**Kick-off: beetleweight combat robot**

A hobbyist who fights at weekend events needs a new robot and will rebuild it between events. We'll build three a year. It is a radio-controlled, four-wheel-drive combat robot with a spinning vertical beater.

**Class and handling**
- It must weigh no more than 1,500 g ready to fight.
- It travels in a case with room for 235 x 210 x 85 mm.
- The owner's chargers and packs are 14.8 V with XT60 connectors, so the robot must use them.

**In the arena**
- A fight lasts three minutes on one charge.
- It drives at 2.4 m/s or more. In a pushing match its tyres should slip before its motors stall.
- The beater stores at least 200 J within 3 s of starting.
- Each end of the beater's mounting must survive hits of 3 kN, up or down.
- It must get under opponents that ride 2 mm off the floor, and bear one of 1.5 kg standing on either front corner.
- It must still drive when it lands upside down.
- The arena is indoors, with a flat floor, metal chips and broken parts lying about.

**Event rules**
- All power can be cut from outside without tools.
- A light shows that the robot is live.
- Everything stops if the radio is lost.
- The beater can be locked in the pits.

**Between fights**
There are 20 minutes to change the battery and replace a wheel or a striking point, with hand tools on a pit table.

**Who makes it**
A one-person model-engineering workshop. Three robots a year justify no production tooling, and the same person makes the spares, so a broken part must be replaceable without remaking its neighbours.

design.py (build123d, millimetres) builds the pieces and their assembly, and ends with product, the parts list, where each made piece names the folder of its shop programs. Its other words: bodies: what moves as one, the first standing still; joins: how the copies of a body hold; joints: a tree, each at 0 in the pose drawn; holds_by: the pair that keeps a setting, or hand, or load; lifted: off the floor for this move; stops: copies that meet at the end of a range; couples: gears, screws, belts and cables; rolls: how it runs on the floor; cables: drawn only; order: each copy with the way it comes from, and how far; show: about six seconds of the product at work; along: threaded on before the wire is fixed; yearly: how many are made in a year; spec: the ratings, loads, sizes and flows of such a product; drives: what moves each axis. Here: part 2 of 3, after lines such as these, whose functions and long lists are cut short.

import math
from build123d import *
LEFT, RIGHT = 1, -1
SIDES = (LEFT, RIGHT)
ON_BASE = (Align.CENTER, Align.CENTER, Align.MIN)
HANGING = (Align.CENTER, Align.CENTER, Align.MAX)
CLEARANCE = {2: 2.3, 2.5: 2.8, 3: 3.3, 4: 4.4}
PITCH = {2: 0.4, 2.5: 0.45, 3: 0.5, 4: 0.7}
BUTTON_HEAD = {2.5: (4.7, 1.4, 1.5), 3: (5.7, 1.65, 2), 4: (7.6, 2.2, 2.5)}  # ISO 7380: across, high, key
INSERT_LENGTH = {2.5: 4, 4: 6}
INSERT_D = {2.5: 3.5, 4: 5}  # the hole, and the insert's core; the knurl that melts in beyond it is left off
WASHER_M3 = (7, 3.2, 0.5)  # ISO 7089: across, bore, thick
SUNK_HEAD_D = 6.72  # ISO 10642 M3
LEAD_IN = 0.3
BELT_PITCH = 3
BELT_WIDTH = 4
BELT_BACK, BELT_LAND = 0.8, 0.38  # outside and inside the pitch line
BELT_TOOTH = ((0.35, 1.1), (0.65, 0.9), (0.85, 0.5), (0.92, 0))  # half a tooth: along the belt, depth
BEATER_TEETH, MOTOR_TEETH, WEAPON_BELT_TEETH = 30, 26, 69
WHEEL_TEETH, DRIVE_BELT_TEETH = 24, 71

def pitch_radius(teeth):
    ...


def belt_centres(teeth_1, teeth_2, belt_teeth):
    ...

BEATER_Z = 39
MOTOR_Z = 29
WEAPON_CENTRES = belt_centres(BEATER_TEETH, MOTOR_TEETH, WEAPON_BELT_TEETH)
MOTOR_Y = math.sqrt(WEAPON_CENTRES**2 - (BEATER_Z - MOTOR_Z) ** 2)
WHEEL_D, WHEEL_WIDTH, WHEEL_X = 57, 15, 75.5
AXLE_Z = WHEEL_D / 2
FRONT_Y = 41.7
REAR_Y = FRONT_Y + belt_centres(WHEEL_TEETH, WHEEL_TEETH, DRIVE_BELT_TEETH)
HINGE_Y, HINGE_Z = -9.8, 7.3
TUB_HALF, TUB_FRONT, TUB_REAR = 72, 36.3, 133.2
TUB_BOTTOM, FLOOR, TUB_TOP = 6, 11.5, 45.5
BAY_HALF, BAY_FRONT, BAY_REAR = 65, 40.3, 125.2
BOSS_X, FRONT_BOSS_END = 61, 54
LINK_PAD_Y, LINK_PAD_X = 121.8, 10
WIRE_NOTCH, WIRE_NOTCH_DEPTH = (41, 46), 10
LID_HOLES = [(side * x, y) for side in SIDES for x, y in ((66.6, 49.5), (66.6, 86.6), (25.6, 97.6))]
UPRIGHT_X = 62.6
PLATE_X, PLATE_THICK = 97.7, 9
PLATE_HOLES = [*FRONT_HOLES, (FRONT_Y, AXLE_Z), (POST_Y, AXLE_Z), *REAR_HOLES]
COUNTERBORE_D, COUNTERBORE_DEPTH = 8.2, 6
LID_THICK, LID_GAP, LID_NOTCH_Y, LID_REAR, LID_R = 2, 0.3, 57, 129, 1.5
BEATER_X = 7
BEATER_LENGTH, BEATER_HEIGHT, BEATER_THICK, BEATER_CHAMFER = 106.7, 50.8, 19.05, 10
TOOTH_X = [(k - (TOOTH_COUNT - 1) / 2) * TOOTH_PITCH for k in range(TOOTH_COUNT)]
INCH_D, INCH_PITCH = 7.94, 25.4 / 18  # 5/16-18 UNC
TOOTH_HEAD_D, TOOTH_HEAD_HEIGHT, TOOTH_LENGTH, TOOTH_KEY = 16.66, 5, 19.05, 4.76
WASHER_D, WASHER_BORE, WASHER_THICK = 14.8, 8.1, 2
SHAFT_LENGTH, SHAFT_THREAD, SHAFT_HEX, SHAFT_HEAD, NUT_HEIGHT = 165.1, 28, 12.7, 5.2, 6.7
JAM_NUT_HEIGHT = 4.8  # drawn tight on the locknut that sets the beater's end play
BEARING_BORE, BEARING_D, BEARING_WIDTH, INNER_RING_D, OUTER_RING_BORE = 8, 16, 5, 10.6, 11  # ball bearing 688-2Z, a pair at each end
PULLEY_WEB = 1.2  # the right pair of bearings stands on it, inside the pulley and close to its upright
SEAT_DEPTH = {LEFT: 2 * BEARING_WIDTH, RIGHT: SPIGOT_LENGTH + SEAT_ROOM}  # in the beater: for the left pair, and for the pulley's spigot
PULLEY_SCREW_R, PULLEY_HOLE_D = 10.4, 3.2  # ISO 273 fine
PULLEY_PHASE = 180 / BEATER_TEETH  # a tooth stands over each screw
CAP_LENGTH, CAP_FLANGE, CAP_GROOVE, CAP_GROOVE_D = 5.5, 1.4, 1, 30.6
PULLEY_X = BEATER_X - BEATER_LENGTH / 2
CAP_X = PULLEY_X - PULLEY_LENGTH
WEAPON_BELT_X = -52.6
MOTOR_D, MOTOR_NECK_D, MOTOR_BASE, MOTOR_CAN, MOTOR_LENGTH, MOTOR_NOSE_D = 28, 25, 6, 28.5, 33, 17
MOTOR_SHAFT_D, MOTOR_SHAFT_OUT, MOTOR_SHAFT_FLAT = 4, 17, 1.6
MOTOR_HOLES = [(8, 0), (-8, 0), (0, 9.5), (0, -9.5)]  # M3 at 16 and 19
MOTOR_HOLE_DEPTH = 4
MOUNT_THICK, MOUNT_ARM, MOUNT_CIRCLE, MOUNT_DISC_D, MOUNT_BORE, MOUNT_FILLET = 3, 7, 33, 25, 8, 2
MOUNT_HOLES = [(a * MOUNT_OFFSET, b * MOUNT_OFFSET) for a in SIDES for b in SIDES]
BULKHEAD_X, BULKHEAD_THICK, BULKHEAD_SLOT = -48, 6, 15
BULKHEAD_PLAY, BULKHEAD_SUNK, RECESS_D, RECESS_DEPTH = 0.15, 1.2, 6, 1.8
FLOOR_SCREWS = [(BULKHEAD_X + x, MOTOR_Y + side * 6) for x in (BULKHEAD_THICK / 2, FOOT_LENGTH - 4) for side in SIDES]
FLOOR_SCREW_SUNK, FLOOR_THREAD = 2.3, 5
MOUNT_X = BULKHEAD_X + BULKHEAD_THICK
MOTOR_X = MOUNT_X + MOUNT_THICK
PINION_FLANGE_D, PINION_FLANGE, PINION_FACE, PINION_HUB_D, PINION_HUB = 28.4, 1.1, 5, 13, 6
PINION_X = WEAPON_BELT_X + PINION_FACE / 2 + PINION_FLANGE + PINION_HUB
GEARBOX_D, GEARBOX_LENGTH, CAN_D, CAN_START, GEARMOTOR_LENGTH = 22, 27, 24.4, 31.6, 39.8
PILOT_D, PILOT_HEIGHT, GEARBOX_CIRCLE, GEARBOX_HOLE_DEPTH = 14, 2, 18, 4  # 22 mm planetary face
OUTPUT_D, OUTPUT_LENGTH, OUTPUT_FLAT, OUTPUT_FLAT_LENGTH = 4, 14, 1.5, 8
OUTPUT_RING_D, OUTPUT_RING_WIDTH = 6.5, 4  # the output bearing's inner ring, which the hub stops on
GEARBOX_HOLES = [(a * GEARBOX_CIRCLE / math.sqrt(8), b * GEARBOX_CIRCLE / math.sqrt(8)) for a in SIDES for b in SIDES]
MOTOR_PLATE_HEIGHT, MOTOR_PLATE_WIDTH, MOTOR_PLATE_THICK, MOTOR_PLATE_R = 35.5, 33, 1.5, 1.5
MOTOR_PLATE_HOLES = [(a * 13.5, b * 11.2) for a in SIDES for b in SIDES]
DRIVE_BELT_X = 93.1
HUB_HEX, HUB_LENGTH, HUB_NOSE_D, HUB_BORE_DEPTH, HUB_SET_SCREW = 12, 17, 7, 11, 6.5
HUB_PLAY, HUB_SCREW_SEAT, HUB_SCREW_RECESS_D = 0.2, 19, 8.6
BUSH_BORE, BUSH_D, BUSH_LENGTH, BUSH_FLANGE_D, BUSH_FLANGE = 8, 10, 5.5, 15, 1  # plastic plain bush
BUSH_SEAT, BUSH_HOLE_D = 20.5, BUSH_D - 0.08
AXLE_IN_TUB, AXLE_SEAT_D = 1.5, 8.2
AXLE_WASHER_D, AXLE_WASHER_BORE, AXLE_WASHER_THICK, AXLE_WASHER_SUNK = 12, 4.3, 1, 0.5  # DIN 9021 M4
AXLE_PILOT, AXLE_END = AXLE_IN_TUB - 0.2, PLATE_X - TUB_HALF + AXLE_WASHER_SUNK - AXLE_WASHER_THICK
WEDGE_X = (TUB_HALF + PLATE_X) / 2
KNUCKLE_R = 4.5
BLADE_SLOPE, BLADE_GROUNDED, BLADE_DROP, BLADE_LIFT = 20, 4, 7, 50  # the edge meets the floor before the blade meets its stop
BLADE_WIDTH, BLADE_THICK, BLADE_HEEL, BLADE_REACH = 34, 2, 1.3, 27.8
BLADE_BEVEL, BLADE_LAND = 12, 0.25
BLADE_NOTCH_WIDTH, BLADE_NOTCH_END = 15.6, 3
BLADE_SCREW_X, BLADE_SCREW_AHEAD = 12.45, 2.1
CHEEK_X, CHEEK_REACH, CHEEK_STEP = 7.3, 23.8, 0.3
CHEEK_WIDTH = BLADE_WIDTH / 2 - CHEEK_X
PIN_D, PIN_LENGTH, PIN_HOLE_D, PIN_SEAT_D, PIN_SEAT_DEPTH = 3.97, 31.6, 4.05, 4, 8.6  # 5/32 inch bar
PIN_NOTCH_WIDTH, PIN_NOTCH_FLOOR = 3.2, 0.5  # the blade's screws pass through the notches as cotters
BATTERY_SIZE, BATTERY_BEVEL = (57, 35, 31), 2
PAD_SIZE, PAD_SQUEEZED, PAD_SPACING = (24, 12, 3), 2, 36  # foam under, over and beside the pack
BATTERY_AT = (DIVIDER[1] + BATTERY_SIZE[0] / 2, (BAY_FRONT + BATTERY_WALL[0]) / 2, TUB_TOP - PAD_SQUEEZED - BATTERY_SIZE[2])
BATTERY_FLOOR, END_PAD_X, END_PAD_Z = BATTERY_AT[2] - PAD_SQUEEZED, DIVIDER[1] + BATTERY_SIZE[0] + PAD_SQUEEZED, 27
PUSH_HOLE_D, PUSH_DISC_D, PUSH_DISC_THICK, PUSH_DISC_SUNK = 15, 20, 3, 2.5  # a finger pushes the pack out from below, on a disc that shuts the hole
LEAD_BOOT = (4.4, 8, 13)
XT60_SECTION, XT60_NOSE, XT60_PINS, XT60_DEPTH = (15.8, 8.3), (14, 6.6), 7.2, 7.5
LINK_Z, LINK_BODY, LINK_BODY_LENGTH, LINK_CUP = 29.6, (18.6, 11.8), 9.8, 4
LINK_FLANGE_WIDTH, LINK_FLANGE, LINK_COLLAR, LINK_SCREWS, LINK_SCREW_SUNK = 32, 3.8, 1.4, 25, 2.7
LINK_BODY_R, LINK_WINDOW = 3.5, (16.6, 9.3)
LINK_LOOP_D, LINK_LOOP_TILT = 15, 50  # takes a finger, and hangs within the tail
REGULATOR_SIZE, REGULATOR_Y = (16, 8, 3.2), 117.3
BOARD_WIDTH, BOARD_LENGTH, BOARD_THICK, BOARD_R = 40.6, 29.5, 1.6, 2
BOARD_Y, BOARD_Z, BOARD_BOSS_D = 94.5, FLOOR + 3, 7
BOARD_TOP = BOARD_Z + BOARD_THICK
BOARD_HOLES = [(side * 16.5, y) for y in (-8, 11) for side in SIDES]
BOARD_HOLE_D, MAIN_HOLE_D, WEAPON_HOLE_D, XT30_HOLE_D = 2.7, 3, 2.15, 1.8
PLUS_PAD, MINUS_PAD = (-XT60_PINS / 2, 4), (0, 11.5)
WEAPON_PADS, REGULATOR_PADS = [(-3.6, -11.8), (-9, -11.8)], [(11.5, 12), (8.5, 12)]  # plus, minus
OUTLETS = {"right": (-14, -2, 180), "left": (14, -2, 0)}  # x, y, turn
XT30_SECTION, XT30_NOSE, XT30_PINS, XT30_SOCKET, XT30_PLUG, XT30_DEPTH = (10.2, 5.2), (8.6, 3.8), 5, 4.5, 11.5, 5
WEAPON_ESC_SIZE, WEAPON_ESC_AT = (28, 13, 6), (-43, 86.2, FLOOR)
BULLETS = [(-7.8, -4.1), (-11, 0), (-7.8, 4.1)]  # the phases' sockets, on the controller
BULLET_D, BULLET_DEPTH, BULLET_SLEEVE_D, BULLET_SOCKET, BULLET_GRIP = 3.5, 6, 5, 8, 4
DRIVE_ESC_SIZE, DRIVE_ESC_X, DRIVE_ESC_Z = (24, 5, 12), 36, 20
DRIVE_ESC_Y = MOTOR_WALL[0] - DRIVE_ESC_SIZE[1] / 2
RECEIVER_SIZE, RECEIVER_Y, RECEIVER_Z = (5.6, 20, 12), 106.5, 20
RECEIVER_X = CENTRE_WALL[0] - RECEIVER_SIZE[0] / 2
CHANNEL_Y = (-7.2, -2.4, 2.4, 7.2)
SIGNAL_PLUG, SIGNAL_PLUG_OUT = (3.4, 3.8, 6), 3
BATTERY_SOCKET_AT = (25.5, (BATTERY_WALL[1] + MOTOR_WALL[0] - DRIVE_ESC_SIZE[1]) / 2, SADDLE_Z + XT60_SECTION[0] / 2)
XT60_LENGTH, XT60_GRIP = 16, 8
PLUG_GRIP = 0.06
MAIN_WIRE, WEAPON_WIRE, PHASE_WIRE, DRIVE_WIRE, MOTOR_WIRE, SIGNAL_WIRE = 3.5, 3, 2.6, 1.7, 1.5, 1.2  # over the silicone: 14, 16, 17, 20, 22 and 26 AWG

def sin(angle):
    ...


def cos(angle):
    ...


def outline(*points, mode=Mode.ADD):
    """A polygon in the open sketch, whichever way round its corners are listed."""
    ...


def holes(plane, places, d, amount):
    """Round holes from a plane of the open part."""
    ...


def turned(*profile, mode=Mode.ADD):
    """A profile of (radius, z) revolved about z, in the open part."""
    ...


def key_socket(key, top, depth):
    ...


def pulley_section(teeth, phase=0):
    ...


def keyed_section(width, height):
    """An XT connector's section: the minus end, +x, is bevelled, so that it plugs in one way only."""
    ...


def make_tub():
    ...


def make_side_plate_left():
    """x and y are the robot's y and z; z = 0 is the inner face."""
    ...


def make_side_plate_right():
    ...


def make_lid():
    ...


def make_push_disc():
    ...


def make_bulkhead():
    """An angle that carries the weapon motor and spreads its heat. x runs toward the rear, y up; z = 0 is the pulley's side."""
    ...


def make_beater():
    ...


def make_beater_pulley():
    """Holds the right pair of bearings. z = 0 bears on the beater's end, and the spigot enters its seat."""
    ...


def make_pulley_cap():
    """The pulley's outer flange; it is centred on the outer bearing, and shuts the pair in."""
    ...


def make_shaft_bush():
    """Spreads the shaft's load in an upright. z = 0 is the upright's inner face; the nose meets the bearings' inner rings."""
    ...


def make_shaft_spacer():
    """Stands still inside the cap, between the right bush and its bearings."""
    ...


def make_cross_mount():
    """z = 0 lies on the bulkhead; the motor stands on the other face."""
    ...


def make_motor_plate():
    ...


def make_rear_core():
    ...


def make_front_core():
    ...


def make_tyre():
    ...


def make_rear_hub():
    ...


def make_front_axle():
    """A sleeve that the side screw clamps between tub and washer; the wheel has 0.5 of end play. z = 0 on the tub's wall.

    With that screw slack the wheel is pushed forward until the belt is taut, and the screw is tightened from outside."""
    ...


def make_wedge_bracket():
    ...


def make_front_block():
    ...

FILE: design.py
def make_hinge_pin():
    """Turns in the bracket's eye, and ties both cheeks together."""
    with BuildPart() as pin:
        Cylinder(PIN_D / 2, PIN_LENGTH, rotation=(0, 90, 0))
        chamfer(pin.edges().filter_by(GeomType.CIRCLE), LEAD_IN)
        with Locations(*[(side * BLADE_SCREW_X, -PIN_NOTCH_FLOOR - PIN_D / 2, 0) for side in SIDES]):
            Box(PIN_NOTCH_WIDTH, PIN_D, PIN_D, mode=Mode.SUBTRACT)
    return pin.part


def blade_corners():
    half, notch = BLADE_WIDTH / 2, BLADE_NOTCH_WIDTH / 2
    right = [(half, -BLADE_REACH), (half, BLADE_HEEL), (notch, BLADE_HEEL), (notch, -BLADE_NOTCH_END)]
    return right + [(-x, y) for x, y in right[::-1]]


def make_blade():
    """Lying flat, its underside on z = 0 and its edge toward -y."""
    with BuildPart() as blade:
        with BuildSketch():
            outline(*blade_corners())
        extrude(amount=BLADE_THICK)
        with BuildSketch(Plane.YZ):
            outline((-BLADE_REACH, BLADE_LAND), (BLADE_BEVEL - BLADE_REACH, BLADE_THICK), (-BLADE_REACH, BLADE_THICK))
        extrude(amount=BLADE_WIDTH, both=True, mode=Mode.SUBTRACT)
        holes(Plane.XY, [(side * BLADE_SCREW_X, -BLADE_SCREW_AHEAD) for side in SIDES], CLEARANCE[3], BLADE_THICK)
    return blade.part


def cheek_points():
    """Side view of a cheek with its seat for the blade level: top of the barrel, tip (two corners), underside of the barrel."""
    under = (KNUCKLE_R * -sin(BLADE_SLOPE), KNUCKLE_R * -cos(BLADE_SLOPE))
    return [(0, KNUCKLE_R), (-CHEEK_REACH, KNUCKLE_R), (-CHEEK_REACH, under[1] + (CHEEK_REACH + under[0]) * math.tan(math.radians(BLADE_SLOPE))), under]


def make_cheek_left():
    """A barrel with the wedge that backs the blade; x = 0 faces the bracket's eye."""
    with BuildPart() as cheek:
        with BuildSketch(Plane.YZ):
            outline(*cheek_points())
        extrude(amount=CHEEK_WIDTH - CHEEK_STEP)
        with BuildSketch(Plane.YZ):
            Circle(KNUCKLE_R)
        extrude(amount=CHEEK_WIDTH)
        holes(Plane.YZ, [(0, 0)], PIN_SEAT_D, PIN_SEAT_DEPTH)
        holes(Plane.XY.offset(KNUCKLE_R), [(BLADE_SCREW_X - CHEEK_X, -BLADE_SCREW_AHEAD)], 3, -2 * KNUCKLE_R)
    return cheek.part


def make_cheek_right():
    with BuildPart() as cheek:
        add(make_cheek_left())
        mirror(about=Plane.YZ, mode=Mode.REPLACE)
    return cheek.part


# ---------------------------------------------------------------- electrics that are made
def outlet_pins(name):
    """Plus and minus of an XT30 outlet, on the board; minus is at the bevelled end."""
    x, y, turn = OUTLETS[name]
    return [(x - side * XT30_PINS / 2 * cos(turn), y - side * XT30_PINS / 2 * sin(turn)) for side in SIDES]


def make_distribution_board():
    with BuildPart() as board:
        with BuildSketch():
            RectangleRounded(BOARD_WIDTH, BOARD_LENGTH, BOARD_R)
        extrude(amount=BOARD_THICK)
        holes(Plane.XY, BOARD_HOLES, BOARD_HOLE_D, BOARD_THICK)
        holes(Plane.XY, [PLUS_PAD, MINUS_PAD], MAIN_HOLE_D, BOARD_THICK)
        holes(Plane.XY, WEAPON_PADS, WEAPON_HOLE_D, BOARD_THICK)
        holes(Plane.XY, [pin for name in OUTLETS for pin in outlet_pins(name)], XT30_HOLE_D, BOARD_THICK)
    return board.part


def make_battery_pad():
    with BuildPart() as pad:
        Box(*PAD_SIZE, align=ON_BASE)
    return pad.part


# ---------------------------------------------------------------- bought: fasteners and bearings
def make_button_screw(d, length):
    wide, high, key = BUTTON_HEAD[d]
    with BuildPart() as screw:
        with BuildSketch(Plane.XZ):
            with BuildLine():
                Polyline((key * 0.62, high), (0, high), (0, -length), (d * 0.39, -length), (d / 2, d * 0.12 - length), (d / 2, 0), (wide / 2, 0), (wide / 2, high * 0.15))
                RadiusArc((wide / 2, high * 0.15), (key * 0.62, high), -wide * 0.55)
            make_face()
        revolve(axis=Axis.Z)
        key_socket(key, high, high * 0.65)
    return screw.part


def make_sunk_screw(d, length, head_d, head_height, key):
    with BuildPart() as screw:
        turned((0, 0), (head_d / 2, 0), (d / 2, -head_height), (d / 2, d * 0.1 - length), (d * 0.4, -length), (0, -length))
        key_socket(key, 0, head_height * 0.6)
    return screw.part


def make_gearbox_screw():
    with BuildPart() as screw:
        turned((0, 1.6), (1.2, 1.6), (2, 0.7), (2, 0), (1, 0), (1, -4.8), (0.8, -5), (0, -5))
        with Locations((0, 0, 1.6)):  # cross recess
            Box(2, 0.5, 1, align=HANGING, mode=Mode.SUBTRACT)
            Box(0.5, 2, 1, align=HANGING, mode=Mode.SUBTRACT)
    return screw.part


def make_set_screw():
    with BuildPart() as screw:
        turned((0, 0), (1.5, 0), (1.5, -3.65), (1.15, -4), (0, -4))
        key_socket(1.5, 0, 1.5)
    return screw.part


def make_ring(outer, bore, height, align=ON_BASE):
    with BuildPart() as ring:
        Cylinder(outer / 2, height, align=align)
        Hole(bore / 2)
    return ring.part


def make_spring_washer():
    with BuildPart() as washer:
        add(make_ring(WASHER_D, WASHER_BORE, WASHER_THICK))
        with Locations(Location((WASHER_D / 2, 0, WASHER_THICK / 2), (30, 0, 0))):  # the slanting split
            Box(WASHER_D / 2, 0.6, 4 * WASHER_THICK, mode=Mode.SUBTRACT)
    return washer.part


def chamfered_hexagon(height):
    flats = SHAFT_HEX / 2
    with BuildPart() as hexagon:
        with BuildSketch():
            RegularPolygon(flats, 6, major_radius=False)
        extrude(amount=height)
        turned((0, 0), (flats + 1.2, 0), (flats + 1.2, height - 0.8), (flats - 0.1, height), (0, height), mode=Mode.INTERSECT)
    return hexagon.part


def make_shaft_bolt():
    with BuildPart() as bolt:
        add(chamfered_hexagon(SHAFT_HEAD))
        turned((0, 0), (INCH_D / 2, 0), (INCH_D / 2, 0.8 - SHAFT_LENGTH), (INCH_D / 2 - 0.8, -SHAFT_LENGTH), (0, -SHAFT_LENGTH))
        with BuildSketch(Plane.XY.offset(SHAFT_HEAD)):  # six dashes: SAE J429 grade 8
            with PolarLocations(SHAFT_HEX * 0.3, 6):
                Rectangle(2.4, 0.5)
        extrude(amount=-0.3, mode=Mode.SUBTRACT)
    return bolt.part


def make_shaft_nut(height):
    with BuildPart() as nut:
        add(chamfered_hexagon(height))
        Hole(INCH_D / 2)
    return nut.part


def make_outer_ring():
    """With its balls and shields."""
    with BuildPart() as ring:
        add(make_ring(BEARING_D, OUTER_RING_BORE, BEARING_WIDTH))
        chamfer(ring.edges().filter_by(GeomType.CIRCLE).group_by(SortBy.RADIUS)[-1], LEAD_IN)
    return ring.part


def make_bush():
    bore, body = BUSH_BORE / 2, BUSH_FLANGE - BUSH_LENGTH
    with BuildPart() as bush:
        turned((bore, body), (BUSH_D / 2 - LEAD_IN, body), (BUSH_D / 2, body + LEAD_IN), (BUSH_D / 2, 0), (BUSH_FLANGE_D / 2, 0), (BUSH_FLANGE_D / 2, BUSH_FLANGE), (bore, BUSH_FLANGE))
    return bush.part


# ---------------------------------------------------------------- bought: belts, pulley and motors
def belt_lean(teeth_1, teeth_2, belt_teeth):
    """The angle between a belt's runs and the line of its pulleys."""
    return math.degrees(math.asin((pitch_radius(teeth_1) - pitch_radius(teeth_2)) / belt_centres(teeth_1, teeth_2, belt_teeth)))


def make_belt(teeth_1, teeth_2, belt_teeth, first_tooth):
    """Round pulleys at the origin and along x; first_tooth is measured from the start of the upper run."""
    r1, r2, centres, lean = pitch_radius(teeth_1), pitch_radius(teeth_2), belt_centres(teeth_1, teeth_2, belt_teeth), belt_lean(teeth_1, teeth_2, belt_teeth)
    run, wrap = centres * cos(lean), r2 * math.radians(180 - 2 * lean)

    def on_belt(s, out):
        if s < run:
            return (r1 + out) * sin(lean) + s * cos(lean), (r1 + out) * cos(lean) - s * sin(lean)
        if s < run + wrap:
            angle = 90 - lean - math.degrees((s - run) / r2)
            return centres + (r2 + out) * cos(angle), (r2 + out) * sin(angle)
        if s < 2 * run + wrap:
            x, y = on_belt(2 * run + wrap - s, out)
            return x, -y
        angle = lean - 90 - math.degrees((s - 2 * run - wrap) / r1)
        return (r1 + out) * cos(angle), (r1 + out) * sin(angle)

    tooth = [(-u, depth) for u, depth in BELT_TOOTH[::-1]] + list(BELT_TOOTH)
    inside = [on_belt((first_tooth + k * BELT_PITCH + u) % (belt_teeth * BELT_PITCH), -BELT_LAND - depth) for k in range(belt_teeth) for u, depth in tooth]
    (x1, y1), (x2, y2) = on_belt(0, BELT_BACK), on_belt(run, BELT_BACK)
    with BuildPart() as belt:
        with BuildSketch():
            with BuildLine():
                Line((x1, y1), (x2, y2))
                ThreePointArc((x2, y2), (centres + r2 + BELT_BACK, 0), (x2, -y2))
                Line((x2, -y2), (x1, -y1))
                ThreePointArc((x1, -y1), (-r1 - BELT_BACK, 0), (x1, y1))
            make_face()
            outline(*inside, mode=Mode.SUBTRACT)
        extrude(amount=BELT_WIDTH / 2, both=True)
    return belt.part


WEAPON_BELT = (BEATER_TEETH, MOTOR_TEETH, WEAPON_BELT_TEETH)
DRIVE_BELT = (WHEEL_TEETH, WHEEL_TEETH, DRIVE_BELT_TEETH)
WEAPON_BELT_SLOPE = math.degrees(math.atan2(BEATER_Z - MOTOR_Z, MOTOR_Y)) + belt_lean(*WEAPON_BELT)  # of the upper run
WEAPON_BELT_PHASE = -pitch_radius(BEATER_TEETH) * math.radians(WEAPON_BELT_SLOPE + PULLEY_PHASE) % BELT_PITCH
PINION_PHASE = (WEAPON_BELT_SLOPE + math.degrees((WEAPON_BELT_PHASE - WEAPON_CENTRES * cos(belt_lean(*WEAPON_BELT))) / pitch_radius(MOTOR_TEETH))) % (360 / MOTOR_TEETH)


def make_motor_pulley():
    """The hub's end is z = 0; the set screw points along x."""
    teeth_start = PINION_HUB + PINION_FLANGE
    with BuildPart() as pulley:
        Cylinder(PINION_HUB_D / 2, PINION_HUB, align=ON_BASE)
        with Locations((0, 0, PINION_HUB), (0, 0, teeth_start + PINION_FACE)):
            Cylinder(PINION_FLANGE_D / 2, PINION_FLANGE, align=ON_BASE)
        extrude(Plane.XY.offset(teeth_start) * pulley_section(MOTOR_TEETH, PINION_PHASE), amount=PINION_FACE)
        turned((9, PINION_HUB), (9.6, PINION_HUB), (9.6, PINION_HUB + 0.4), (9, PINION_HUB + 0.4), mode=Mode.SUBTRACT)  # where the flange is rolled on
        Hole(MOTOR_SHAFT_D / 2)
        holes(Plane.YZ, [(0, PINION_HUB / 2)], 3, PINION_HUB_D)
    return pulley.part


def make_motor_base():
    """The outrunner's foot and bearing tube; z = 0 is the mounting face."""
    with BuildPart() as base:
        turned((0, 0), (MOTOR_NECK_D / 2, 0), (MOTOR_NECK_D / 2, 2), (MOTOR_D / 2, 3), (MOTOR_D / 2, MOTOR_BASE), (5, MOTOR_BASE), (5, MOTOR_CAN - 0.2), (0, MOTOR_CAN - 0.2))
        Hole(MOTOR_SHAFT_D / 2 + 0.03)
        holes(Plane.XY, MOTOR_HOLES, 3, MOTOR_HOLE_DEPTH)
    return base.part


def make_motor_windings():
    with BuildPart() as stator:
        with BuildSketch(Plane.XY.offset(MOTOR_BASE + 0.5)):
            Circle(MOTOR_D / 2 - 2.8)
            with PolarLocations(MOTOR_D / 2 - 4, 12):
                Rectangle(6, 1, mode=Mode.SUBTRACT)
            Circle(5, mode=Mode.SUBTRACT)
        extrude(amount=MOTOR_CAN - MOTOR_BASE - 1.5)
    return stator.part


def make_motor_bell():
    can, inside, mouth = MOTOR_D / 2, MOTOR_D / 2 - 2.5, MOTOR_BASE + 0.3
    with BuildPart() as bell:
        turned((0, -MOTOR_SHAFT_OUT), (MOTOR_SHAFT_D / 2, -MOTOR_SHAFT_OUT), (MOTOR_SHAFT_D / 2, MOTOR_CAN), (6, MOTOR_CAN), (6, MOTOR_CAN + 2.5), (inside, MOTOR_CAN - 0.5), (inside, mouth),
               (can, mouth), (can, MOTOR_CAN), (MOTOR_NOSE_D / 2, MOTOR_LENGTH), (0, MOTOR_LENGTH))
        with BuildSketch(Plane.XY.offset(MOTOR_CAN - 0.5)):  # cooling vents
            with PolarLocations(10, 6, 30):
                SlotOverall(7, 3.6, rotation=90)
        extrude(amount=MOTOR_LENGTH, mode=Mode.SUBTRACT)
        with Locations((MOTOR_SHAFT_FLAT + 1, 0, -MOTOR_SHAFT_OUT)):
            Box(2, MOTOR_SHAFT_D, MOTOR_SHAFT_OUT - 3, align=ON_BASE, mode=Mode.SUBTRACT)
    return bell.part


def make_gearmotor():
    """A gearbox on a short outrunner; z = 0 is the gearbox's face."""
    box, can = GEARBOX_D / 2, CAN_D / 2
    with BuildPart() as case:
        turned((0, PILOT_HEIGHT), (PILOT_D / 2, PILOT_HEIGHT), (PILOT_D / 2, 0), (box, 0), (box, -GEARBOX_LENGTH), (box - 0.4, -GEARBOX_LENGTH), (box - 0.4, -GEARBOX_LENGTH - 0.4),
               (box + 0.3, -GEARBOX_LENGTH - 0.4), (box + 0.3, -CAN_START), (can, -CAN_START), (can, 0.5 - GEARMOTOR_LENGTH), (can - 0.5, -GEARMOTOR_LENGTH),
               (3.2, -GEARMOTOR_LENGTH), (3.2, -GEARMOTOR_LENGTH - 1.5), (0, -GEARMOTOR_LENGTH - 1.5))
        holes(Plane.XY, GEARBOX_HOLES, 2, -GEARBOX_HOLE_DEPTH)
        holes(Plane.XY.offset(PILOT_HEIGHT), [(0, 0)], OUTPUT_D + 0.06, -10)
        holes(Plane.XY.offset(PILOT_HEIGHT), [(0, 0)], OUTPUT_RING_D + 1, -OUTPUT_RING_WIDTH - 0.1)
    return case.part


def make_gearmotor_shaft():
    with BuildPart() as shaft:
        turned((0, PILOT_HEIGHT - 9.9), (OUTPUT_D / 2, PILOT_HEIGHT - 9.9), (OUTPUT_D / 2, OUTPUT_LENGTH - 0.4), (OUTPUT_D / 2 - 0.4, OUTPUT_LENGTH), (0, OUTPUT_LENGTH))
        with Locations((0, 0, PILOT_HEIGHT)):
            Cylinder(OUTPUT_RING_D / 2, OUTPUT_RING_WIDTH, align=HANGING)
        with Locations((OUTPUT_FLAT + 1, 0, OUTPUT_LENGTH)):
            Box(2, OUTPUT_D, OUTPUT_FLAT_LENGTH, align=HANGING, mode=Mode.SUBTRACT)
    return shaft.part


# ---------------------------------------------------------------- bought: electrics
LEAD_BOOT_AT = (BATTERY_SIZE[0] / 2 + LEAD_BOOT[0] / 2, 4, BATTERY_SOCKET_AT[2] - BATTERY_AT[2] - 2)


def make_battery():
    with BuildPart() as pack:
        Box(*BATTERY_SIZE, align=ON_BASE)
        chamfer(pack.edges().group_by(Axis.Z)[-1] + pack.edges().group_by(Axis.Z)[0], BATTERY_BEVEL)
        with Locations(LEAD_BOOT_AT):
            Box(*LEAD_BOOT)
    return pack.part


def make_module(size, edge):
    """A circuit board in its shrink sleeve."""
    with BuildPart() as module:
        Box(*size, align=ON_BASE)
        chamfer(module.edges().filter_by(Axis.X), edge)
    return module.part


def make_weapon_controller():
    top = WEAPON_ESC_SIZE[2] + BULLET_SOCKET
    with BuildPart() as controller:
        add(make_module(WEAPON_ESC_SIZE, 1))
        with Locations(*[(x, y, top) for x, y in BULLETS]):
            Cylinder(BULLET_SLEEVE_D / 2, BULLET_SOCKET + 1, align=HANGING)
        holes(Plane.XY.offset(top), BULLETS, BULLET_D - PLUG_GRIP, -BULLET_DEPTH - 0.2)
    return controller.part


def make_phase_plug():
    """A hollow pin, slit into four spring fingers; z = 0 is the socket's mouth."""
    pin, sleeve = BULLET_D / 2, BULLET_SLEEVE_D / 2
    with BuildPart() as plug:
        turned((0, 0), (pin - 0.5, 0), (pin - 0.5, -BULLET_DEPTH), (pin - LEAD_IN, -BULLET_DEPTH), (pin, LEAD_IN - BULLET_DEPTH), (pin, 0), (sleeve, 0), (sleeve, BULLET_GRIP), (0, BULLET_GRIP))
        with PolarLocations(0, 2, angular_range=180):
            Box(BULLET_SLEEVE_D, 0.5, BULLET_DEPTH, align=HANGING, mode=Mode.SUBTRACT)
    return plug.part


def make_receiver():
    with BuildPart() as case:
        Box(*RECEIVER_SIZE, align=ON_BASE)
        with Locations(*[(0, y, RECEIVER_SIZE[2]) for y in CHANNEL_Y]):
            Box(SIGNAL_PLUG[0] - PLUG_GRIP, SIGNAL_PLUG[1] - PLUG_GRIP, SIGNAL_PLUG[2] - SIGNAL_PLUG_OUT, align=HANGING, mode=Mode.SUBTRACT)
    return case.part


def make_signal_plug():
    with BuildPart() as plug:
        extrude(keyed_section(*SIGNAL_PLUG[:2]), amount=SIGNAL_PLUG[2])
    return plug.part


def make_nosed_half(section, nose, body, depth):
    """The half of an XT connector with the sleeves: its body lies under z = 0, its nose above."""
    with BuildPart() as half:
        extrude(keyed_section(*section), amount=-body)
        extrude(keyed_section(*nose), amount=depth)
    return half.part


def make_shrouded_half(section, nose, length, depth):
    """The half with the pins: its mouth is at z = 0."""
    with BuildPart() as half:
        extrude(keyed_section(*section), amount=length)
        extrude(keyed_section(nose[0] - PLUG_GRIP, nose[1] - PLUG_GRIP), amount=depth + 0.2, mode=Mode.SUBTRACT)
    return half.part


def make_link_socket():
    """XT60 panel socket: z = 0 bears on the tub, the nose points to +z."""
    with BuildPart() as socket:
        with BuildSketch(Plane.XY.offset(LINK_COLLAR)) as body:
            Rectangle(*LINK_BODY)
            fillet(body.vertices().group_by(Axis.X)[-1], LINK_BODY_R)
        extrude(amount=-LINK_BODY_LENGTH - LINK_COLLAR)
        with BuildSketch():
            RectangleRounded(LINK_FLANGE_WIDTH, LINK_BODY[1], 1)
        extrude(amount=-LINK_FLANGE)
        extrude(Plane.XY.offset(LINK_COLLAR) * keyed_section(*XT60_NOSE), amount=XT60_DEPTH)
        holes(Plane.XY, [(side * LINK_SCREWS / 2, 0) for side in SIDES], 2.5, -LINK_FLANGE)
        with BuildSketch(Plane.XY.offset(-LINK_BODY_LENGTH)):  # solder cups, open away from each other
            with Locations(*[(side * XT60_PINS / 2, 0) for side in SIDES]):
                Circle(2.2)
                Circle(1.4, mode=Mode.SUBTRACT)
            Rectangle(XT60_PINS + 1, LINK_BODY[1], mode=Mode.INTERSECT)
        extrude(amount=-LINK_CUP)
    return socket.part


def make_link():
    """An XT60 plug whose pins are bridged by a loop of wire, which is also its handle."""
    loop = (LINK_LOOP_D + MAIN_WIRE) / 2
    reach = math.sqrt(loop**2 - (XT60_PINS / 2) ** 2)
    with BuildPart() as link:
        add(make_shrouded_half(XT60_SECTION, XT60_NOSE, XT60_LENGTH, XT60_DEPTH))
        with Locations(Location((0, reach * sin(LINK_LOOP_TILT), XT60_LENGTH + reach * cos(LINK_LOOP_TILT)), (90 - LINK_LOOP_TILT, 0, 0))):
            Torus(loop, MAIN_WIRE / 2)
    return link.part


# ---------------------------------------------------------------- places
def across(x, y, z, side, spin=0):
    """A piece's z along the robot's +x or -x, its x upward."""
    return Plane((x, y, z), x_dir=(0, 0, 1), z_dir=(side, 0, 0)).location * Rot(0, 0, spin)


def side_view(x, y=0, z=0, slope=0):
    """A piece's x toward the rear, its y upward."""
    return Plane((x, y, z), x_dir=(0, cos(slope), -sin(slope)), z_dir=(1, 0, 0)).location


def rearward(x, y, z):
    return Plane((x, y, z), x_dir=(1, 0, 0), z_dir=(0, 1, 0)).location


FLIP = Rot(180, 0, 0)
RADIAL = Rot(0, 90, 0)
BEATER_AT = Pos(BEATER_X, 0, BEATER_Z)
EDGES = [BEATER_AT * Pos(x, 0, 0) * way * Pos(0, 0, BEATER_HEIGHT / 2) for way in (Rot(0, 0, 0), FLIP) for x in TOOTH_X]
SHOULDER_X = {LEFT: BEATER_X + BEATER_LENGTH / 2 - SEAT_DEPTH[LEFT], RIGHT: PULLEY_X - PULLEY_WEB}
BEARINGS_AT = [across(SHOULDER_X[side] + side * k * BEARING_WIDTH, 0, BEATER_Z, side) for side in SIDES for k in (0, 1)]
MOUNT_AT = across(MOUNT_X, MOTOR_Y, MOTOR_Z, LEFT, 45)
PINION_AT = across(PINION_X, MOTOR_Y, MOTOR_Z, RIGHT)
GEARMOTORS_AT = [across(side * TUB_HALF, REAR_Y, AXLE_Z, side) for side in SIDES]
REAR_WHEELS_AT = [across(side * WHEEL_X, REAR_Y, AXLE_Z, side) for side in SIDES]
FRONT_WHEELS_AT = [across(side * WHEEL_X, FRONT_Y, AXLE_Z, side) for side in SIDES]
HINGES_AT = [Pos(side * WEDGE_X, HINGE_Y, HINGE_Z) for side in SIDES]
BLADES_AT = [hinge * Rot(BLADE_SLOPE, 0, 0) for hinge in HINGES_AT]
OUTLETS_AT = [Location((x, BOARD_Y + y, BOARD_TOP + XT30_SOCKET), (0, 0, turn)) for x, y, turn in OUTLETS.values()]
BATTERY_PLUG_AT = across(BATTERY_SOCKET_AT[0] + XT60_LENGTH, *BATTERY_SOCKET_AT[1:], RIGHT)
RECEIVER_AT = Pos(RECEIVER_X, RECEIVER_Y, RECEIVER_Z)
FLOOR_WASHERS_AT = [Pos(x, y, TUB_BOTTOM + FLOOR_SCREW_SUNK) * FLIP for x, y in FLOOR_SCREWS]
PADS_AT = [Location((BATTERY_AT[0] + side * PAD_SPACING / 2, BATTERY_AT[1], z), (0, 0, 90)) for z in (BATTERY_FLOOR, TUB_TOP - PAD_SIZE[2]) for side in SIDES]
PHASE_PLUGS_AT = [Pos(*WEAPON_ESC_AT) * Pos(x, y, WEAPON_ESC_SIZE[2] + BULLET_SOCKET) for x, y in BULLETS]

if __name__ == "__main__":
    insert_m4, insert_small = (make_ring(INSERT_D[d], d, INSERT_LENGTH[d], HANGING) for d in (4, 2.5))
    side_screw, short_m4 = make_button_screw(4, 35), make_button_screw(4, 8)
    mount_screw, plate_screw, board_screw, link_screw = (make_button_screw(d, length) for d, length in ((3, 8), (2.5, 12), (2.5, 5), (2.5, 20)))
    motor_screw, pulley_screw = (make_sunk_screw(3, length, SUNK_HEAD_D, 1.86, 2) for length in (6, 25))
    floor_screw, floor_washer, blade_screw = make_button_screw(3, 6), make_ring(*WASHER_M3), make_button_screw(3, 10)
    tooth, spring_washer = make_sunk_screw(INCH_D, TOOTH_LENGTH, TOOTH_HEAD_D, TOOTH_HEAD_HEIGHT, TOOTH_KEY), make_spring_washer()
    gearbox_screw, set_screw, shaft_bush = make_gearbox_screw(), make_set_screw(), make_shaft_bush()
    inner_ring, outer_ring = make_ring(INNER_RING_D, BEARING_BORE, BEARING_WIDTH), make_outer_ring()
    gearmotor, gearmotor_shaft, motor_plate, hub = make_gearmotor(), make_gearmotor_shaft(), make_motor_plate(), make_rear_hub()
    rear_core, front_core, tyre, axle, bush = make_rear_core(), make_front_core(), make_tyre(), make_front_axle(), make_bush()
    axle_washer, drive_belt = make_ring(AXLE_WASHER_D, AXLE_WASHER_BORE, AXLE_WASHER_THICK), make_belt(*DRIVE_BELT, BELT_PITCH / 2)
    block, bracket, pin, blade, cheek_left, cheek_right = make_front_block(), make_wedge_bracket(), make_hinge_pin(), make_blade(), make_cheek_left(), make_cheek_right()
    outlet, outlet_plug = make_nosed_half(XT30_SECTION, XT30_NOSE, XT30_SOCKET, XT30_DEPTH), make_shrouded_half(XT30_SECTION, XT30_NOSE, XT30_PLUG, XT30_DEPTH)
    drive_controller, signal_plug, phase_plug, pad = make_module(DRIVE_ESC_SIZE, 1), make_signal_plug(), make_phase_plug(), make_battery_pad()
    assembly = Compound(children=[
        Pos(0, 0, 0) * make_tub(),  # Tub-1

        side_view(PLATE_X) * make_side_plate_left(),  # Side plate left-1
        side_view(-PLATE_X) * make_side_plate_right(),  # Side plate right-1
        *[across(side * (TUB_HALF - AXLE_IN_TUB * (y == FRONT_Y)), y, z, side) * insert_m4 for side in SIDES for y, z in PLATE_HOLES],  # Side insert
        *[across(side * (PLATE_X + PLATE_THICK - COUNTERBORE_DEPTH), y, z, side) * side_screw for side in SIDES for y, z in PLATE_HOLES],  # Side screw
        Pos(0, 0, TUB_TOP) * make_lid(),  # Lid-1
        *[Pos(x, y, TUB_TOP) * insert_m4 for x, y in LID_HOLES],  # Lid insert
        *[Pos(x, y, TUB_TOP + LID_THICK) * short_m4 for x, y in LID_HOLES],  # Lid screw
        BEATER_AT * make_beater(),  # Beater-1
        *[edge * Rot(0, 0, -90) * spring_washer for edge in EDGES],  # Spring washer
        *[edge * Pos(0, 0, WASHER_THICK + TOOTH_HEAD_HEIGHT) * tooth for edge in EDGES],  # Tooth
        *[place * outer_ring for place in BEARINGS_AT],  # Bearing outer ring
        *[place * inner_ring for place in BEARINGS_AT],  # Bearing inner ring
        across(PULLEY_X, 0, BEATER_Z, RIGHT) * make_beater_pulley(),  # Beater pulley-1
        across(CAP_X, 0, BEATER_Z, RIGHT) * make_pulley_cap(),  # Pulley cap-1
        *[across(CAP_X - CAP_LENGTH + 0.1, 0, BEATER_Z + side * PULLEY_SCREW_R, RIGHT) * pulley_screw for side in SIDES],  # Pulley screw
        *[across(side * UPRIGHT_X, 0, BEATER_Z, side) * shaft_bush for side in SIDES],  # Shaft bush
        across(CAP_X - CAP_LENGTH, 0, BEATER_Z, LEFT) * make_shaft_spacer(),  # Shaft spacer-1
        across(TUB_HALF, 0, BEATER_Z, LEFT, 36) * make_shaft_bolt(),  # Shaft bolt-1
        across(-TUB_HALF, 0, BEATER_Z, RIGHT) * make_shaft_nut(NUT_HEIGHT),  # Shaft locknut-1
        across(-TUB_HALF - NUT_HEIGHT, 0, BEATER_Z, RIGHT) * make_shaft_nut(JAM_NUT_HEIGHT),  # Jam nut-1
        side_view(WEAPON_BELT_X, 0, BEATER_Z, WEAPON_BELT_SLOPE - belt_lean(*WEAPON_BELT)) * make_belt(*WEAPON_BELT, WEAPON_BELT_PHASE),  # Weapon belt-1
        side_view(BULKHEAD_X, MOTOR_Y, MOTOR_Z) * make_bulkhead(),  # Bulkhead-1
        *[place * floor_washer for place in FLOOR_WASHERS_AT],  # Floor washer
        *[place * Pos(0, 0, WASHER_M3[2]) * floor_screw for place in FLOOR_WASHERS_AT],  # Floor screw
        MOUNT_AT * make_cross_mount(),  # Cross mount-1
        *[across(BULKHEAD_X + RECESS_DEPTH, MOTOR_Y + y, MOTOR_Z + z, RIGHT) * mount_screw for y, z in MOUNT_HOLES],  # Mount screw
        *[MOUNT_AT * Pos(x, y, 0) * FLIP * motor_screw for x, y in MOTOR_HOLES],  # Motor screw
        MOUNT_AT * Pos(0, 0, MOUNT_THICK) * make_motor_base(),  # Weapon motor base-1
        MOUNT_AT * Pos(0, 0, MOUNT_THICK) * make_motor_windings(),  # Weapon motor windings-1
        across(MOTOR_X, MOTOR_Y, MOTOR_Z, LEFT) * make_motor_bell(),  # Weapon motor bell-1
        PINION_AT * make_motor_pulley(),  # Motor pulley-1
        PINION_AT * Pos(MOTOR_SHAFT_FLAT + 4, 0, PINION_HUB / 2) * RADIAL * set_screw,  # Pulley set screw-1
        *[place * gearmotor for place in GEARMOTORS_AT],  # Gearmotor
        *[place * gearmotor_shaft for place in GEARMOTORS_AT],  # Gearmotor shaft
        *[place * motor_plate for place in GEARMOTORS_AT],  # Motor plate
        *[place * Pos(x, y, MOTOR_PLATE_THICK) * gearbox_screw for place in GEARMOTORS_AT for x, y in GEARBOX_HOLES],  # Gearbox screw
        *[place * Pos(x, y, 0) * insert_small for place in GEARMOTORS_AT for x, y in MOTOR_PLATE_HOLES],  # Plate insert
        *[place * Pos(x, y, MOTOR_PLATE_THICK) * plate_screw for place in GEARMOTORS_AT for x, y in MOTOR_PLATE_HOLES],  # Plate screw
        *[place * hub for place in REAR_WHEELS_AT],  # Rear hub
        *[place * Pos(OUTPUT_FLAT + 4, 0, HUB_SET_SCREW) * RADIAL * set_screw for place in REAR_WHEELS_AT],  # Hub set screw
        *[place * rear_core for place in REAR_WHEELS_AT],  # Rear core
        *[place * Pos(0, 0, HUB_SCREW_SEAT) * short_m4 for place in REAR_WHEELS_AT],  # Wheel screw
        *[place * front_core for place in FRONT_WHEELS_AT],  # Front core
        *[place * tyre for place in REAR_WHEELS_AT + FRONT_WHEELS_AT],  # Tyre
        *[place * end * bush for place in FRONT_WHEELS_AT for end in (FLIP, Pos(0, 0, BUSH_SEAT))],  # Bush
        *[across(side * TUB_HALF, FRONT_Y, AXLE_Z, side) * axle for side in SIDES],  # Front axle
        *[across(side * (TUB_HALF + AXLE_END), FRONT_Y, AXLE_Z, side) * axle_washer for side in SIDES],  # Axle washer
        *[side_view(side * DRIVE_BELT_X, FRONT_Y, AXLE_Z) * drive_belt for side in SIDES],  # Drive belt
        *[place * block for place in HINGES_AT],  # Front block
        *[place * bracket for place in HINGES_AT],  # Wedge bracket
        *[place * pin for place in BLADES_AT],  # Hinge pin
        *[place * Pos(CHEEK_X, 0, 0) * cheek_left for place in BLADES_AT],  # Cheek left
        *[place * Pos(-CHEEK_X, 0, 0) * cheek_right for place in BLADES_AT],  # Cheek right
        *[place * Pos(0, 0, KNUCKLE_R) * blade for place in BLADES_AT],  # Blade
        *[place * Pos(side * BLADE_SCREW_X, -BLADE_SCREW_AHEAD, KNUCKLE_R + BLADE_THICK) * blade_screw for place in BLADES_AT for side in SIDES],  # Blade screw
        Pos(*BATTERY_AT) * make_battery(),  # Battery-1
        across(END_PAD_X, (BAY_FRONT + FRONT_BOSS_END) / 2, END_PAD_Z, RIGHT) * pad,  # Battery pad-1
        *[place * pad for place in PADS_AT],  # Battery pad
        Pos(*BATTERY_AT[:2], BATTERY_FLOOR - PUSH_DISC_SUNK) * make_push_disc(),  # Push disc-1
        BATTERY_PLUG_AT * make_nosed_half(XT60_SECTION, XT60_NOSE, XT60_GRIP, XT60_DEPTH),  # Battery plug-1
        BATTERY_PLUG_AT * make_shrouded_half(XT60_SECTION, XT60_NOSE, XT60_LENGTH, XT60_DEPTH),  # Battery socket-1
        rearward(0, LINK_PAD_Y, LINK_Z) * make_link_socket(),  # Link socket-1
        rearward(0, LINK_PAD_Y + LINK_COLLAR, LINK_Z) * make_link(),  # Link-1
        *[rearward(side * LINK_SCREWS / 2, TUB_REAR - LINK_SCREW_SUNK, LINK_Z) * link_screw for side in SIDES],  # Link screw
        Pos(0, BOARD_Y, BOARD_Z) * make_distribution_board(),  # Distribution board-1
        *[Pos(x, BOARD_Y + y, BOARD_Z) * insert_small for x, y in BOARD_HOLES],  # Board insert
        *[Pos(x, BOARD_Y + y, BOARD_TOP) * board_screw for x, y in BOARD_HOLES],  # Board screw
        *[place * outlet for place in OUTLETS_AT],  # Outlet
        *[place * outlet_plug for place in OUTLETS_AT],  # Controller plug
        Pos(*WEAPON_ESC_AT) * make_weapon_controller(),  # Weapon controller-1
        *[place * phase_plug for place in PHASE_PLUGS_AT],  # Phase plug
        *[Pos(side * DRIVE_ESC_X, DRIVE_ESC_Y, DRIVE_ESC_Z) * drive_controller for side in SIDES],  # Drive controller
        Pos(0, REGULATOR_Y, FLOOR) * make_module(REGULATOR_SIZE, 1),  # Regulator-1
        RECEIVER_AT * make_receiver(),  # Receiver-1
        *[RECEIVER_AT * Pos(0, y, RECEIVER_SIZE[2] + SIGNAL_PLUG_OUT - SIGNAL_PLUG[2]) * signal_plug for y in CHANNEL_Y],  # Signal plug
    ])


# ---------------------------------------------------------------- wiring
RED, BLACK, BLUE, ORANGE = "red plastic", "black plastic", "blue plastic", "orange plastic"


def lead(d, finish, *corners):
    """A wire along straight runs, bent at three diameters at each corner."""
    points = [Vector(c) for c in corners]
    ways = [(b - a).normalized() for a, b in zip(points, points[1:])]
    stations = [(points[0], ways[0])]
    for corner, into, out in zip(points[1:], ways, ways[1:]):
        reach = 3 * d * math.tan(math.radians(into.get_angle(out)) / 2)
        stations += [(corner - into * reach, into), (corner + out * reach, out)]
    stations.append((points[-1], ways[-1]))
    kept = [a for a, b in zip(stations, stations[1:]) if (a[0] - b[0]).length > 0.5 or a is stations[0]] + stations[-1:]
    return {"d": d, "finish": finish, "through": [["frame", [round(v, 2) for v in p], [round(v, 3) for v in way]] for p, way in kept]}


def bridge(d, finish, start, height, end, *between):
    """A wire that rises from start, runs level at height, and comes down on end."""
    return lead(d, finish, start, *[(x, y, height) for x, y in (start[:2], *between, end[:2])], end)


def on_board(pad, z=BOARD_TOP):
    return pad[0], BOARD_Y + pad[1], z


def wiring():
    socket_x, socket_y, socket_z = BATTERY_SOCKET_AT
    boot_x, boot_y, boot_z = (at + offset for at, offset in zip(BATTERY_AT, LEAD_BOOT_AT))
    cup_y, plus_z, minus_z = LINK_PAD_Y - LINK_BODY_LENGTH, socket_z - XT60_PINS / 2, socket_z + XT60_PINS / 2  # minus at the bevelled end, on top
    plug_top, weapon_top, drive_top = BOARD_TOP + XT30_SOCKET + XT30_PLUG, FLOOR + WEAPON_ESC_SIZE[2], DRIVE_ESC_Z + DRIVE_ESC_SIZE[2]
    channels = [(RECEIVER_X, RECEIVER_Y + y, RECEIVER_Z + RECEIVER_SIZE[2] + SIGNAL_PLUG_OUT) for y in CHANNEL_Y]
    regulator_x, regulator_z = REGULATOR_SIZE[0] / 2, FLOOR + REGULATOR_SIZE[2] / 2
    # battery, link and board; nothing lies over the socket's leads, which are 50 long
    wires = [lead(MAIN_WIRE, colour, (boot_x, boot_y + LEAD_BOOT[1] / 2, z + boot_z - socket_z), (boot_x, socket_y, z), (socket_x + XT60_LENGTH + XT60_GRIP, socket_y, z))
             for colour, z in ((RED, plus_z), (BLACK, minus_z))]
    wires += [lead(MAIN_WIRE, RED, (socket_x, socket_y, plus_z), (-6.5, socket_y, plus_z), (XT60_PINS / 2 + 0.5, cup_y - 9, LINK_Z - 1), (XT60_PINS / 2, cup_y, LINK_Z)),
              lead(MAIN_WIRE, RED, (-XT60_PINS / 2, cup_y, LINK_Z), on_board(PLUS_PAD, LINK_Z), on_board(PLUS_PAD)),
              lead(MAIN_WIRE, BLACK, (socket_x, socket_y, minus_z), (MINUS_PAD[0], socket_y, minus_z), on_board(MINUS_PAD, minus_z), on_board(MINUS_PAD))]
    # weapon controller and motor
    wires += [bridge(WEAPON_WIRE, colour, on_board(pad), z, (x, y, weapon_top)) for colour, pad, z, x, y in zip((RED, BLACK), WEAPON_PADS, (30.3, 26.8), (-33.5, -30.7), (84.4, 82))]
    phase_x = MOTOR_X + MOTOR_BASE - 2
    for colour, plug, level, angle in zip((RED, BLUE, BLACK), PHASE_PLUGS_AT, (37.3, 39.2, 41.3), (0, 27, 49)):
        x, y, z = plug.position
        wires.append(lead(PHASE_WIRE, colour, (x, y, z + BULLET_GRIP), (x, y, level), (phase_x, y, level), (phase_x, MOTOR_Y + MOTOR_D / 2 * cos(angle), MOTOR_Z + MOTOR_D / 2 * sin(angle))))
    # drive controllers and gearmotors
    for side, name in zip(SIDES, ("left", "right")):
        wires += [bridge(DRIVE_WIRE, colour, on_board(pin, plug_top), z, (side * x, DRIVE_ESC_Y, drive_top)) for colour, pin, z, x in zip((RED, BLACK), outlet_pins(name), (39.4, 37.4), (30.5, 27.5))]
        for k, colour in zip((-1, 0, 1), (RED, BLUE, BLACK)):
            x, y, z = sum(WIRE_NOTCH) / 2 + k * MOTOR_WIRE, DRIVE_ESC_Y - 0.7, TUB_TOP - WIRE_NOTCH_DEPTH + MOTOR_WIRE
            stator_y = REAR_Y - math.sqrt((GEARBOX_D / 2) ** 2 - (z - AXLE_Z) ** 2)
            wires.append(lead(MOTOR_WIRE, colour, (side * x, stator_y, z), (side * (x + 0.3), y, z), (side * (x + 0.3), y, drive_top)))
    # regulator and receiver
    for colour, pad, x, y, z in zip((RED, BLACK), REGULATOR_PADS, (12.3, 14), (REGULATOR_Y - 2.4, REGULATOR_Y - 0.8), (21, 22.5)):
        wires.append(lead(SIGNAL_WIRE, colour, (regulator_x, y, regulator_z), (x, y, regulator_z), (x, y, z), on_board(pad, z), on_board(pad)))
    behind = (RECEIVER_X, LINK_PAD_Y - 0.8)
    wires += [lead(SIGNAL_WIRE, ORANGE, channels[3], (*channels[3][:2], 38.7), (*behind, 38.7), (*behind, regulator_z), (regulator_x, REGULATOR_Y + 2, regulator_z)),
              bridge(SIGNAL_WIRE, ORANGE, channels[0], 41.2, (DRIVE_ESC_X, DRIVE_ESC_Y, drive_top), (RECEIVER_X, DRIVE_ESC_Y)),
              bridge(SIGNAL_WIRE, ORANGE, channels[1], 41.2, (-30.5, 87, weapon_top), (9, 109.5), (-17, 109.5), (-17, 87)),
              bridge(SIGNAL_WIRE, ORANGE, channels[2], 42.8, (-33, DRIVE_ESC_Y + 1.5, drive_top), (-19, channels[2][1]), (-19, DRIVE_ESC_Y + 1.5))]
    return wires


# ---------------------------------------------------------------- product
def made(name, material, finish):
    return {name: {"folder": name.lower().replace(" ", "_"), "material": material, "finish": finish}}


def bought(name, what, material, finish, grams, **more):
    return {name: {"bought": what, "material": material, "finish": finish, "grams": grams, **more}}


def thread(male, d, start, end):
    return {"male": male, "d": d, "pitch": PITCH.get(d, INCH_PITCH), "from": list(start), "to": list(end)}


def copies(name, last, first=1):
    return [f"{name}-{k}" for k in range(first, last + 1)]


def per_side(name, each, n):
    """The copies of a piece on side n: 1 is the left, 2 the right."""
    return copies(name, n * each, (n - 1) * each + 1)


def put(names, way=None, travel=None, **more):
    step = {"put": [names] if isinstance(names, str) else names, **more}
    return {**step, "from": list(way), "travel": travel} if way else step


UP, DOWN, AHEAD, ASTERN = (0, 0, 1), (0, 0, -1), (0, -1, 0), (0, 1, 0)
TO_LEFT, TO_RIGHT = (1, 0, 0), (-1, 0, 0)
BLADE_NORMAL = (0, -sin(BLADE_SLOPE), cos(BLADE_SLOPE))
NAMED_SIDES = ((1, "left", LEFT), (2, "right", RIGHT))
PURPLE, GREY = "#5a1a8c plastic", "#4a4a4a plastic"
OUTRUNNER = "brushless outrunner motor 2836, 1800 KV, 14.8 V, 35 A, shaft 4"
GEARMOTOR = "brushless planetary gear motor 22 mm, outrunner 1806, 1150 KV, 19:1, 14.8 V, 900 rpm, 0.2 N m, 6 A peak"


def drive_steps(n, name, side):
    out, back = (side, 0, 0), (-side, 0, 0)
    return [
        {"group": f"{name} gearmotor", "steps": [put([f"Gearmotor-{n}", f"Gearmotor shaft-{n}"]), put(f"Motor plate-{n}", out, 20), put(per_side("Gearbox screw", 4, n), out, 10)]},
        # Motor and controller are soldered together on the bench; the controller and its two plugs go through the motor's hole ahead of it.
        put(f"@{name} gearmotor", out, 50), put(per_side("Plate screw", 4, n), out, 15), put(f"Drive controller-{n}", UP, 35),
        put(f"Rear hub-{n}", out, 15), put(f"Hub set screw-{n}", UP, 25),
        put(f"Front axle-{n}", out, 10),
        {"group": f"{name} rear wheel", "steps": [put(f"Rear core-{n}"), put(f"Tyre-{n}", in_place="poured")]},
        {"group": f"{name} front wheel", "steps": [put(f"Front core-{n}"), put(f"Tyre-{n + 2}", in_place="poured"), put(f"Bush-{2 * n - 1}", back, 10), put(f"Bush-{2 * n}", out, 10)]},
        {"group": f"{name} wheels", "steps": [put(f"@{name} rear wheel"), put(f"Drive belt-{n}", in_place="wound"), put(f"@{name} front wheel", back, 10)]},
        put(f"@{name} wheels", out, 30), put(f"Wheel screw-{n}", out, 15),
        {"group": f"{name} wedgelet", "steps": [
            put(f"Wedge bracket-{n}"), put(f"Hinge pin-{n}", TO_LEFT, 35), put(f"Cheek left-{n}", TO_LEFT, 12), put(f"Cheek right-{n}", TO_RIGHT, 12),
            put(f"Blade-{n}", AHEAD, 20), put(per_side("Blade screw", 2, n), BLADE_NORMAL, 14), put(f"Front block-{n}", UP, 30)]},
        {"group": f"{name} side plate", "steps": [put(f"Side plate {name}-1"), put(f"Axle washer-{n}", back, 5)]},
        put(f"@{name} wedgelet", out, 40), put(f"@{name} side plate", out, 35), put(per_side("Side screw", 6, n), out, 45)]


product = {
    "name": "Beetleweight combat robot",
    "yearly": 3,  # a hobbyist's robot, rebuilt between events
    "pieces": {
        **made("Tub", "PETG", PURPLE),
        **made("Side plate left", "PETG", PURPLE),
        **made("Side plate right", "PETG", PURPLE),
        **made("Front block", "PETG", PURPLE),
        **made("Bulkhead", "aluminium 6061-T6", "#5a1a8c anodised aluminium"),
        **made("Lid", "PC", "clear"),
        **made("Push disc", "PC", "clear"),
        **made("Beater", "aluminium 7075-T6", "#c9a11c anodised aluminium"),
        **made("Beater pulley", "aluminium 6061-T6", "aluminium"),
        **made("Pulley cap", "aluminium 6061-T6", "aluminium"),
        **made("Shaft bush", "aluminium 7075-T6", "aluminium"),
        **made("Shaft spacer", "aluminium 7075-T6", "aluminium"),
        **made("Cross mount", "aluminium 6061-T6", "aluminium"),
        **made("Motor plate", "aluminium 6061-T6", "#a01818 anodised aluminium"),
        **made("Rear hub", "aluminium 6061-T6", "aluminium"),
        **made("Rear core", "PETG", GREY),
        **made("Front core", "PETG", GREY),
        **made("Tyre", "rubber", "black rubber"),  # two-part polyurethane rubber, 50 Shore A, which cures cold round the PETG core
        **made("Front axle", "aluminium 7075-T6", "anodised aluminium"),
        **made("Wedge bracket", "aluminium 6061-T6", "aluminium"),
        **made("Hinge pin", "alloy steel 42CrMo4", "blackened steel"),
        **made("Cheek left", "aluminium 6061-T6", "aluminium"),
        **made("Cheek right", "aluminium 6061-T6", "aluminium"),
        **made("Blade", "wear steel 450 HB", "zinc steel"),
        **made("Distribution board", "FR4", "green"),
        **made("Battery pad", "foam", "#14147a foam"),
        **{name: {"bought": standard, **({"finish": "stainless steel"} if standard.startswith("ISO7380") else {})} for name, standard in {
            "Side insert": "INSERT M4x6", "Lid insert": "INSERT M4x6", "Plate insert": "INSERT M2.5x4", "Board insert": "INSERT M2.5x4",
            "Side screw": "ISO7380 M4x35", "Lid screw": "ISO7380 M4x8", "Wheel screw": "ISO7380 M4x8", "Mount screw": "ISO7380 M3x8", "Blade screw": "ISO7380 M3x10",
            "Plate screw": "ISO7380 M2.5x12", "Board screw": "ISO7380 M2.5x5", "Link screw": "ISO7380 M2.5x20", "Gearbox screw": "ISO7045 M2x5",
            "Motor screw": "ISO10642 M3x6", "Pulley screw": "ISO10642 M3x25",
            "Floor screw": "ISO7380 M3x6", "Floor washer": "ISO7089 M3", "Bearing inner ring": "BEARING 688", "Bearing outer ring": "BEARING 688",
            "Pulley set screw": "ISO4026 M3x4", "Hub set screw": "ISO4026 M3x4"}.items()},
        **bought("Tooth", "countersunk socket screw 5/16-18 x 3/4, hardened alloy steel", "alloy steel 42CrMo4", "zinc steel", 8, threads=[thread(True, INCH_D, (0, 0, -TOOTH_HEAD_HEIGHT), (0, 0, -TOOTH_LENGTH))]),
        **bought("Spring washer", "spring lock washer M8, DIN 127 B, 8.1 x 14.8 x 2", "spring steel", "#cdbd8e plated steel", 1.7),
        **bought("Shaft bolt", "hexagon bolt 5/16-18 x 6 1/2, grade 8, hardened", "alloy steel 42CrMo4", "#cdbd8e plated steel", 69, threads=[thread(True, INCH_D, (0, 0, SHAFT_THREAD - SHAFT_LENGTH), (0, 0, -SHAFT_LENGTH))]),
        **bought("Jam nut", "hexagon jam nut 5/16-18, grade 8", "steel C45", "#cdbd8e plated steel", 3.3, threads=[thread(False, INCH_D, (0, 0, 0), (0, 0, JAM_NUT_HEIGHT))]),
        **bought("Shaft locknut", "self-locking nut 5/16-18, all-metal prevailing torque, grade 8", "steel C45", "#cdbd8e plated steel", 4.7, threads=[thread(False, INCH_D, (0, 0, 0), (0, 0, NUT_HEIGHT))]),
        **bought("Bush", "flanged plain bush 8 x 10 x 5.5, flange 15, plastic", "filled PA6 with solid lubricant", "#4a4a4a plastic", 0.4),
        **bought("Axle washer", "large washer M4, DIN 9021, 4.3 x 12 x 1", "stainless steel 304", "stainless steel", 0.8),
        **bought("Weapon belt", "timing belt round-tooth 3 mm, 4 wide, endless, 207 long, 69 teeth", "rubber", "black rubber", 1.8, flexible=True),
        **bought("Drive belt", "timing belt round-tooth 3 mm, 4 wide, endless, 213 long, 71 teeth", "rubber", "black rubber", 1.9, flexible=True),
        **bought("Motor pulley", "timing pulley HTD 3M, 26 teeth, 4 mm belt, bore 4", "aluminium 6061-T6", "aluminium", 11, threads=[thread(False, 3, (MOTOR_SHAFT_D / 2, 0, PINION_HUB / 2), (PINION_HUB_D / 2, 0, PINION_HUB / 2))]),
        **bought("Weapon motor base", OUTRUNNER, "aluminium 6061-T6", "#555555 paint", 12, threads=[thread(False, 3, (x, y, 0), (x, y, MOTOR_HOLE_DEPTH)) for x, y in MOTOR_HOLES]),
        **bought("Weapon motor windings", OUTRUNNER, "copper", "copper", 31),
        **bought("Weapon motor bell", OUTRUNNER, "steel", "#3c3c3c paint", 27),
        **bought("Gearmotor", GEARMOTOR, "steel", "#454545 paint", 48, threads=[thread(False, 2, (x, y, 0), (x, y, -GEARBOX_HOLE_DEPTH)) for x, y in GEARBOX_HOLES]),
        **bought("Gearmotor shaft", GEARMOTOR, "steel C45", "steel", 2),
        **bought("Battery", "lithium polymer battery 4S, 14.8 V, 850 mAh, 75 C", "lithium polymer", "#14147a plastic", 98),
        **bought("Battery plug", "XT60 plug, female, 60 A", "PA6", "yellow plastic", 3.5),
        **bought("Battery socket", "XT60 socket, male, 60 A", "PA6", "yellow plastic", 3.5),
        **bought("Link socket", "XT60 panel socket, female, 60 A, two M2.5 at 25", "PA6", "#b5b015 plastic", 6, threads=[thread(False, 2.5, (side * LINK_SCREWS / 2, 0, 0), (side * LINK_SCREWS / 2, 0, -LINK_FLANGE)) for side in SIDES]),
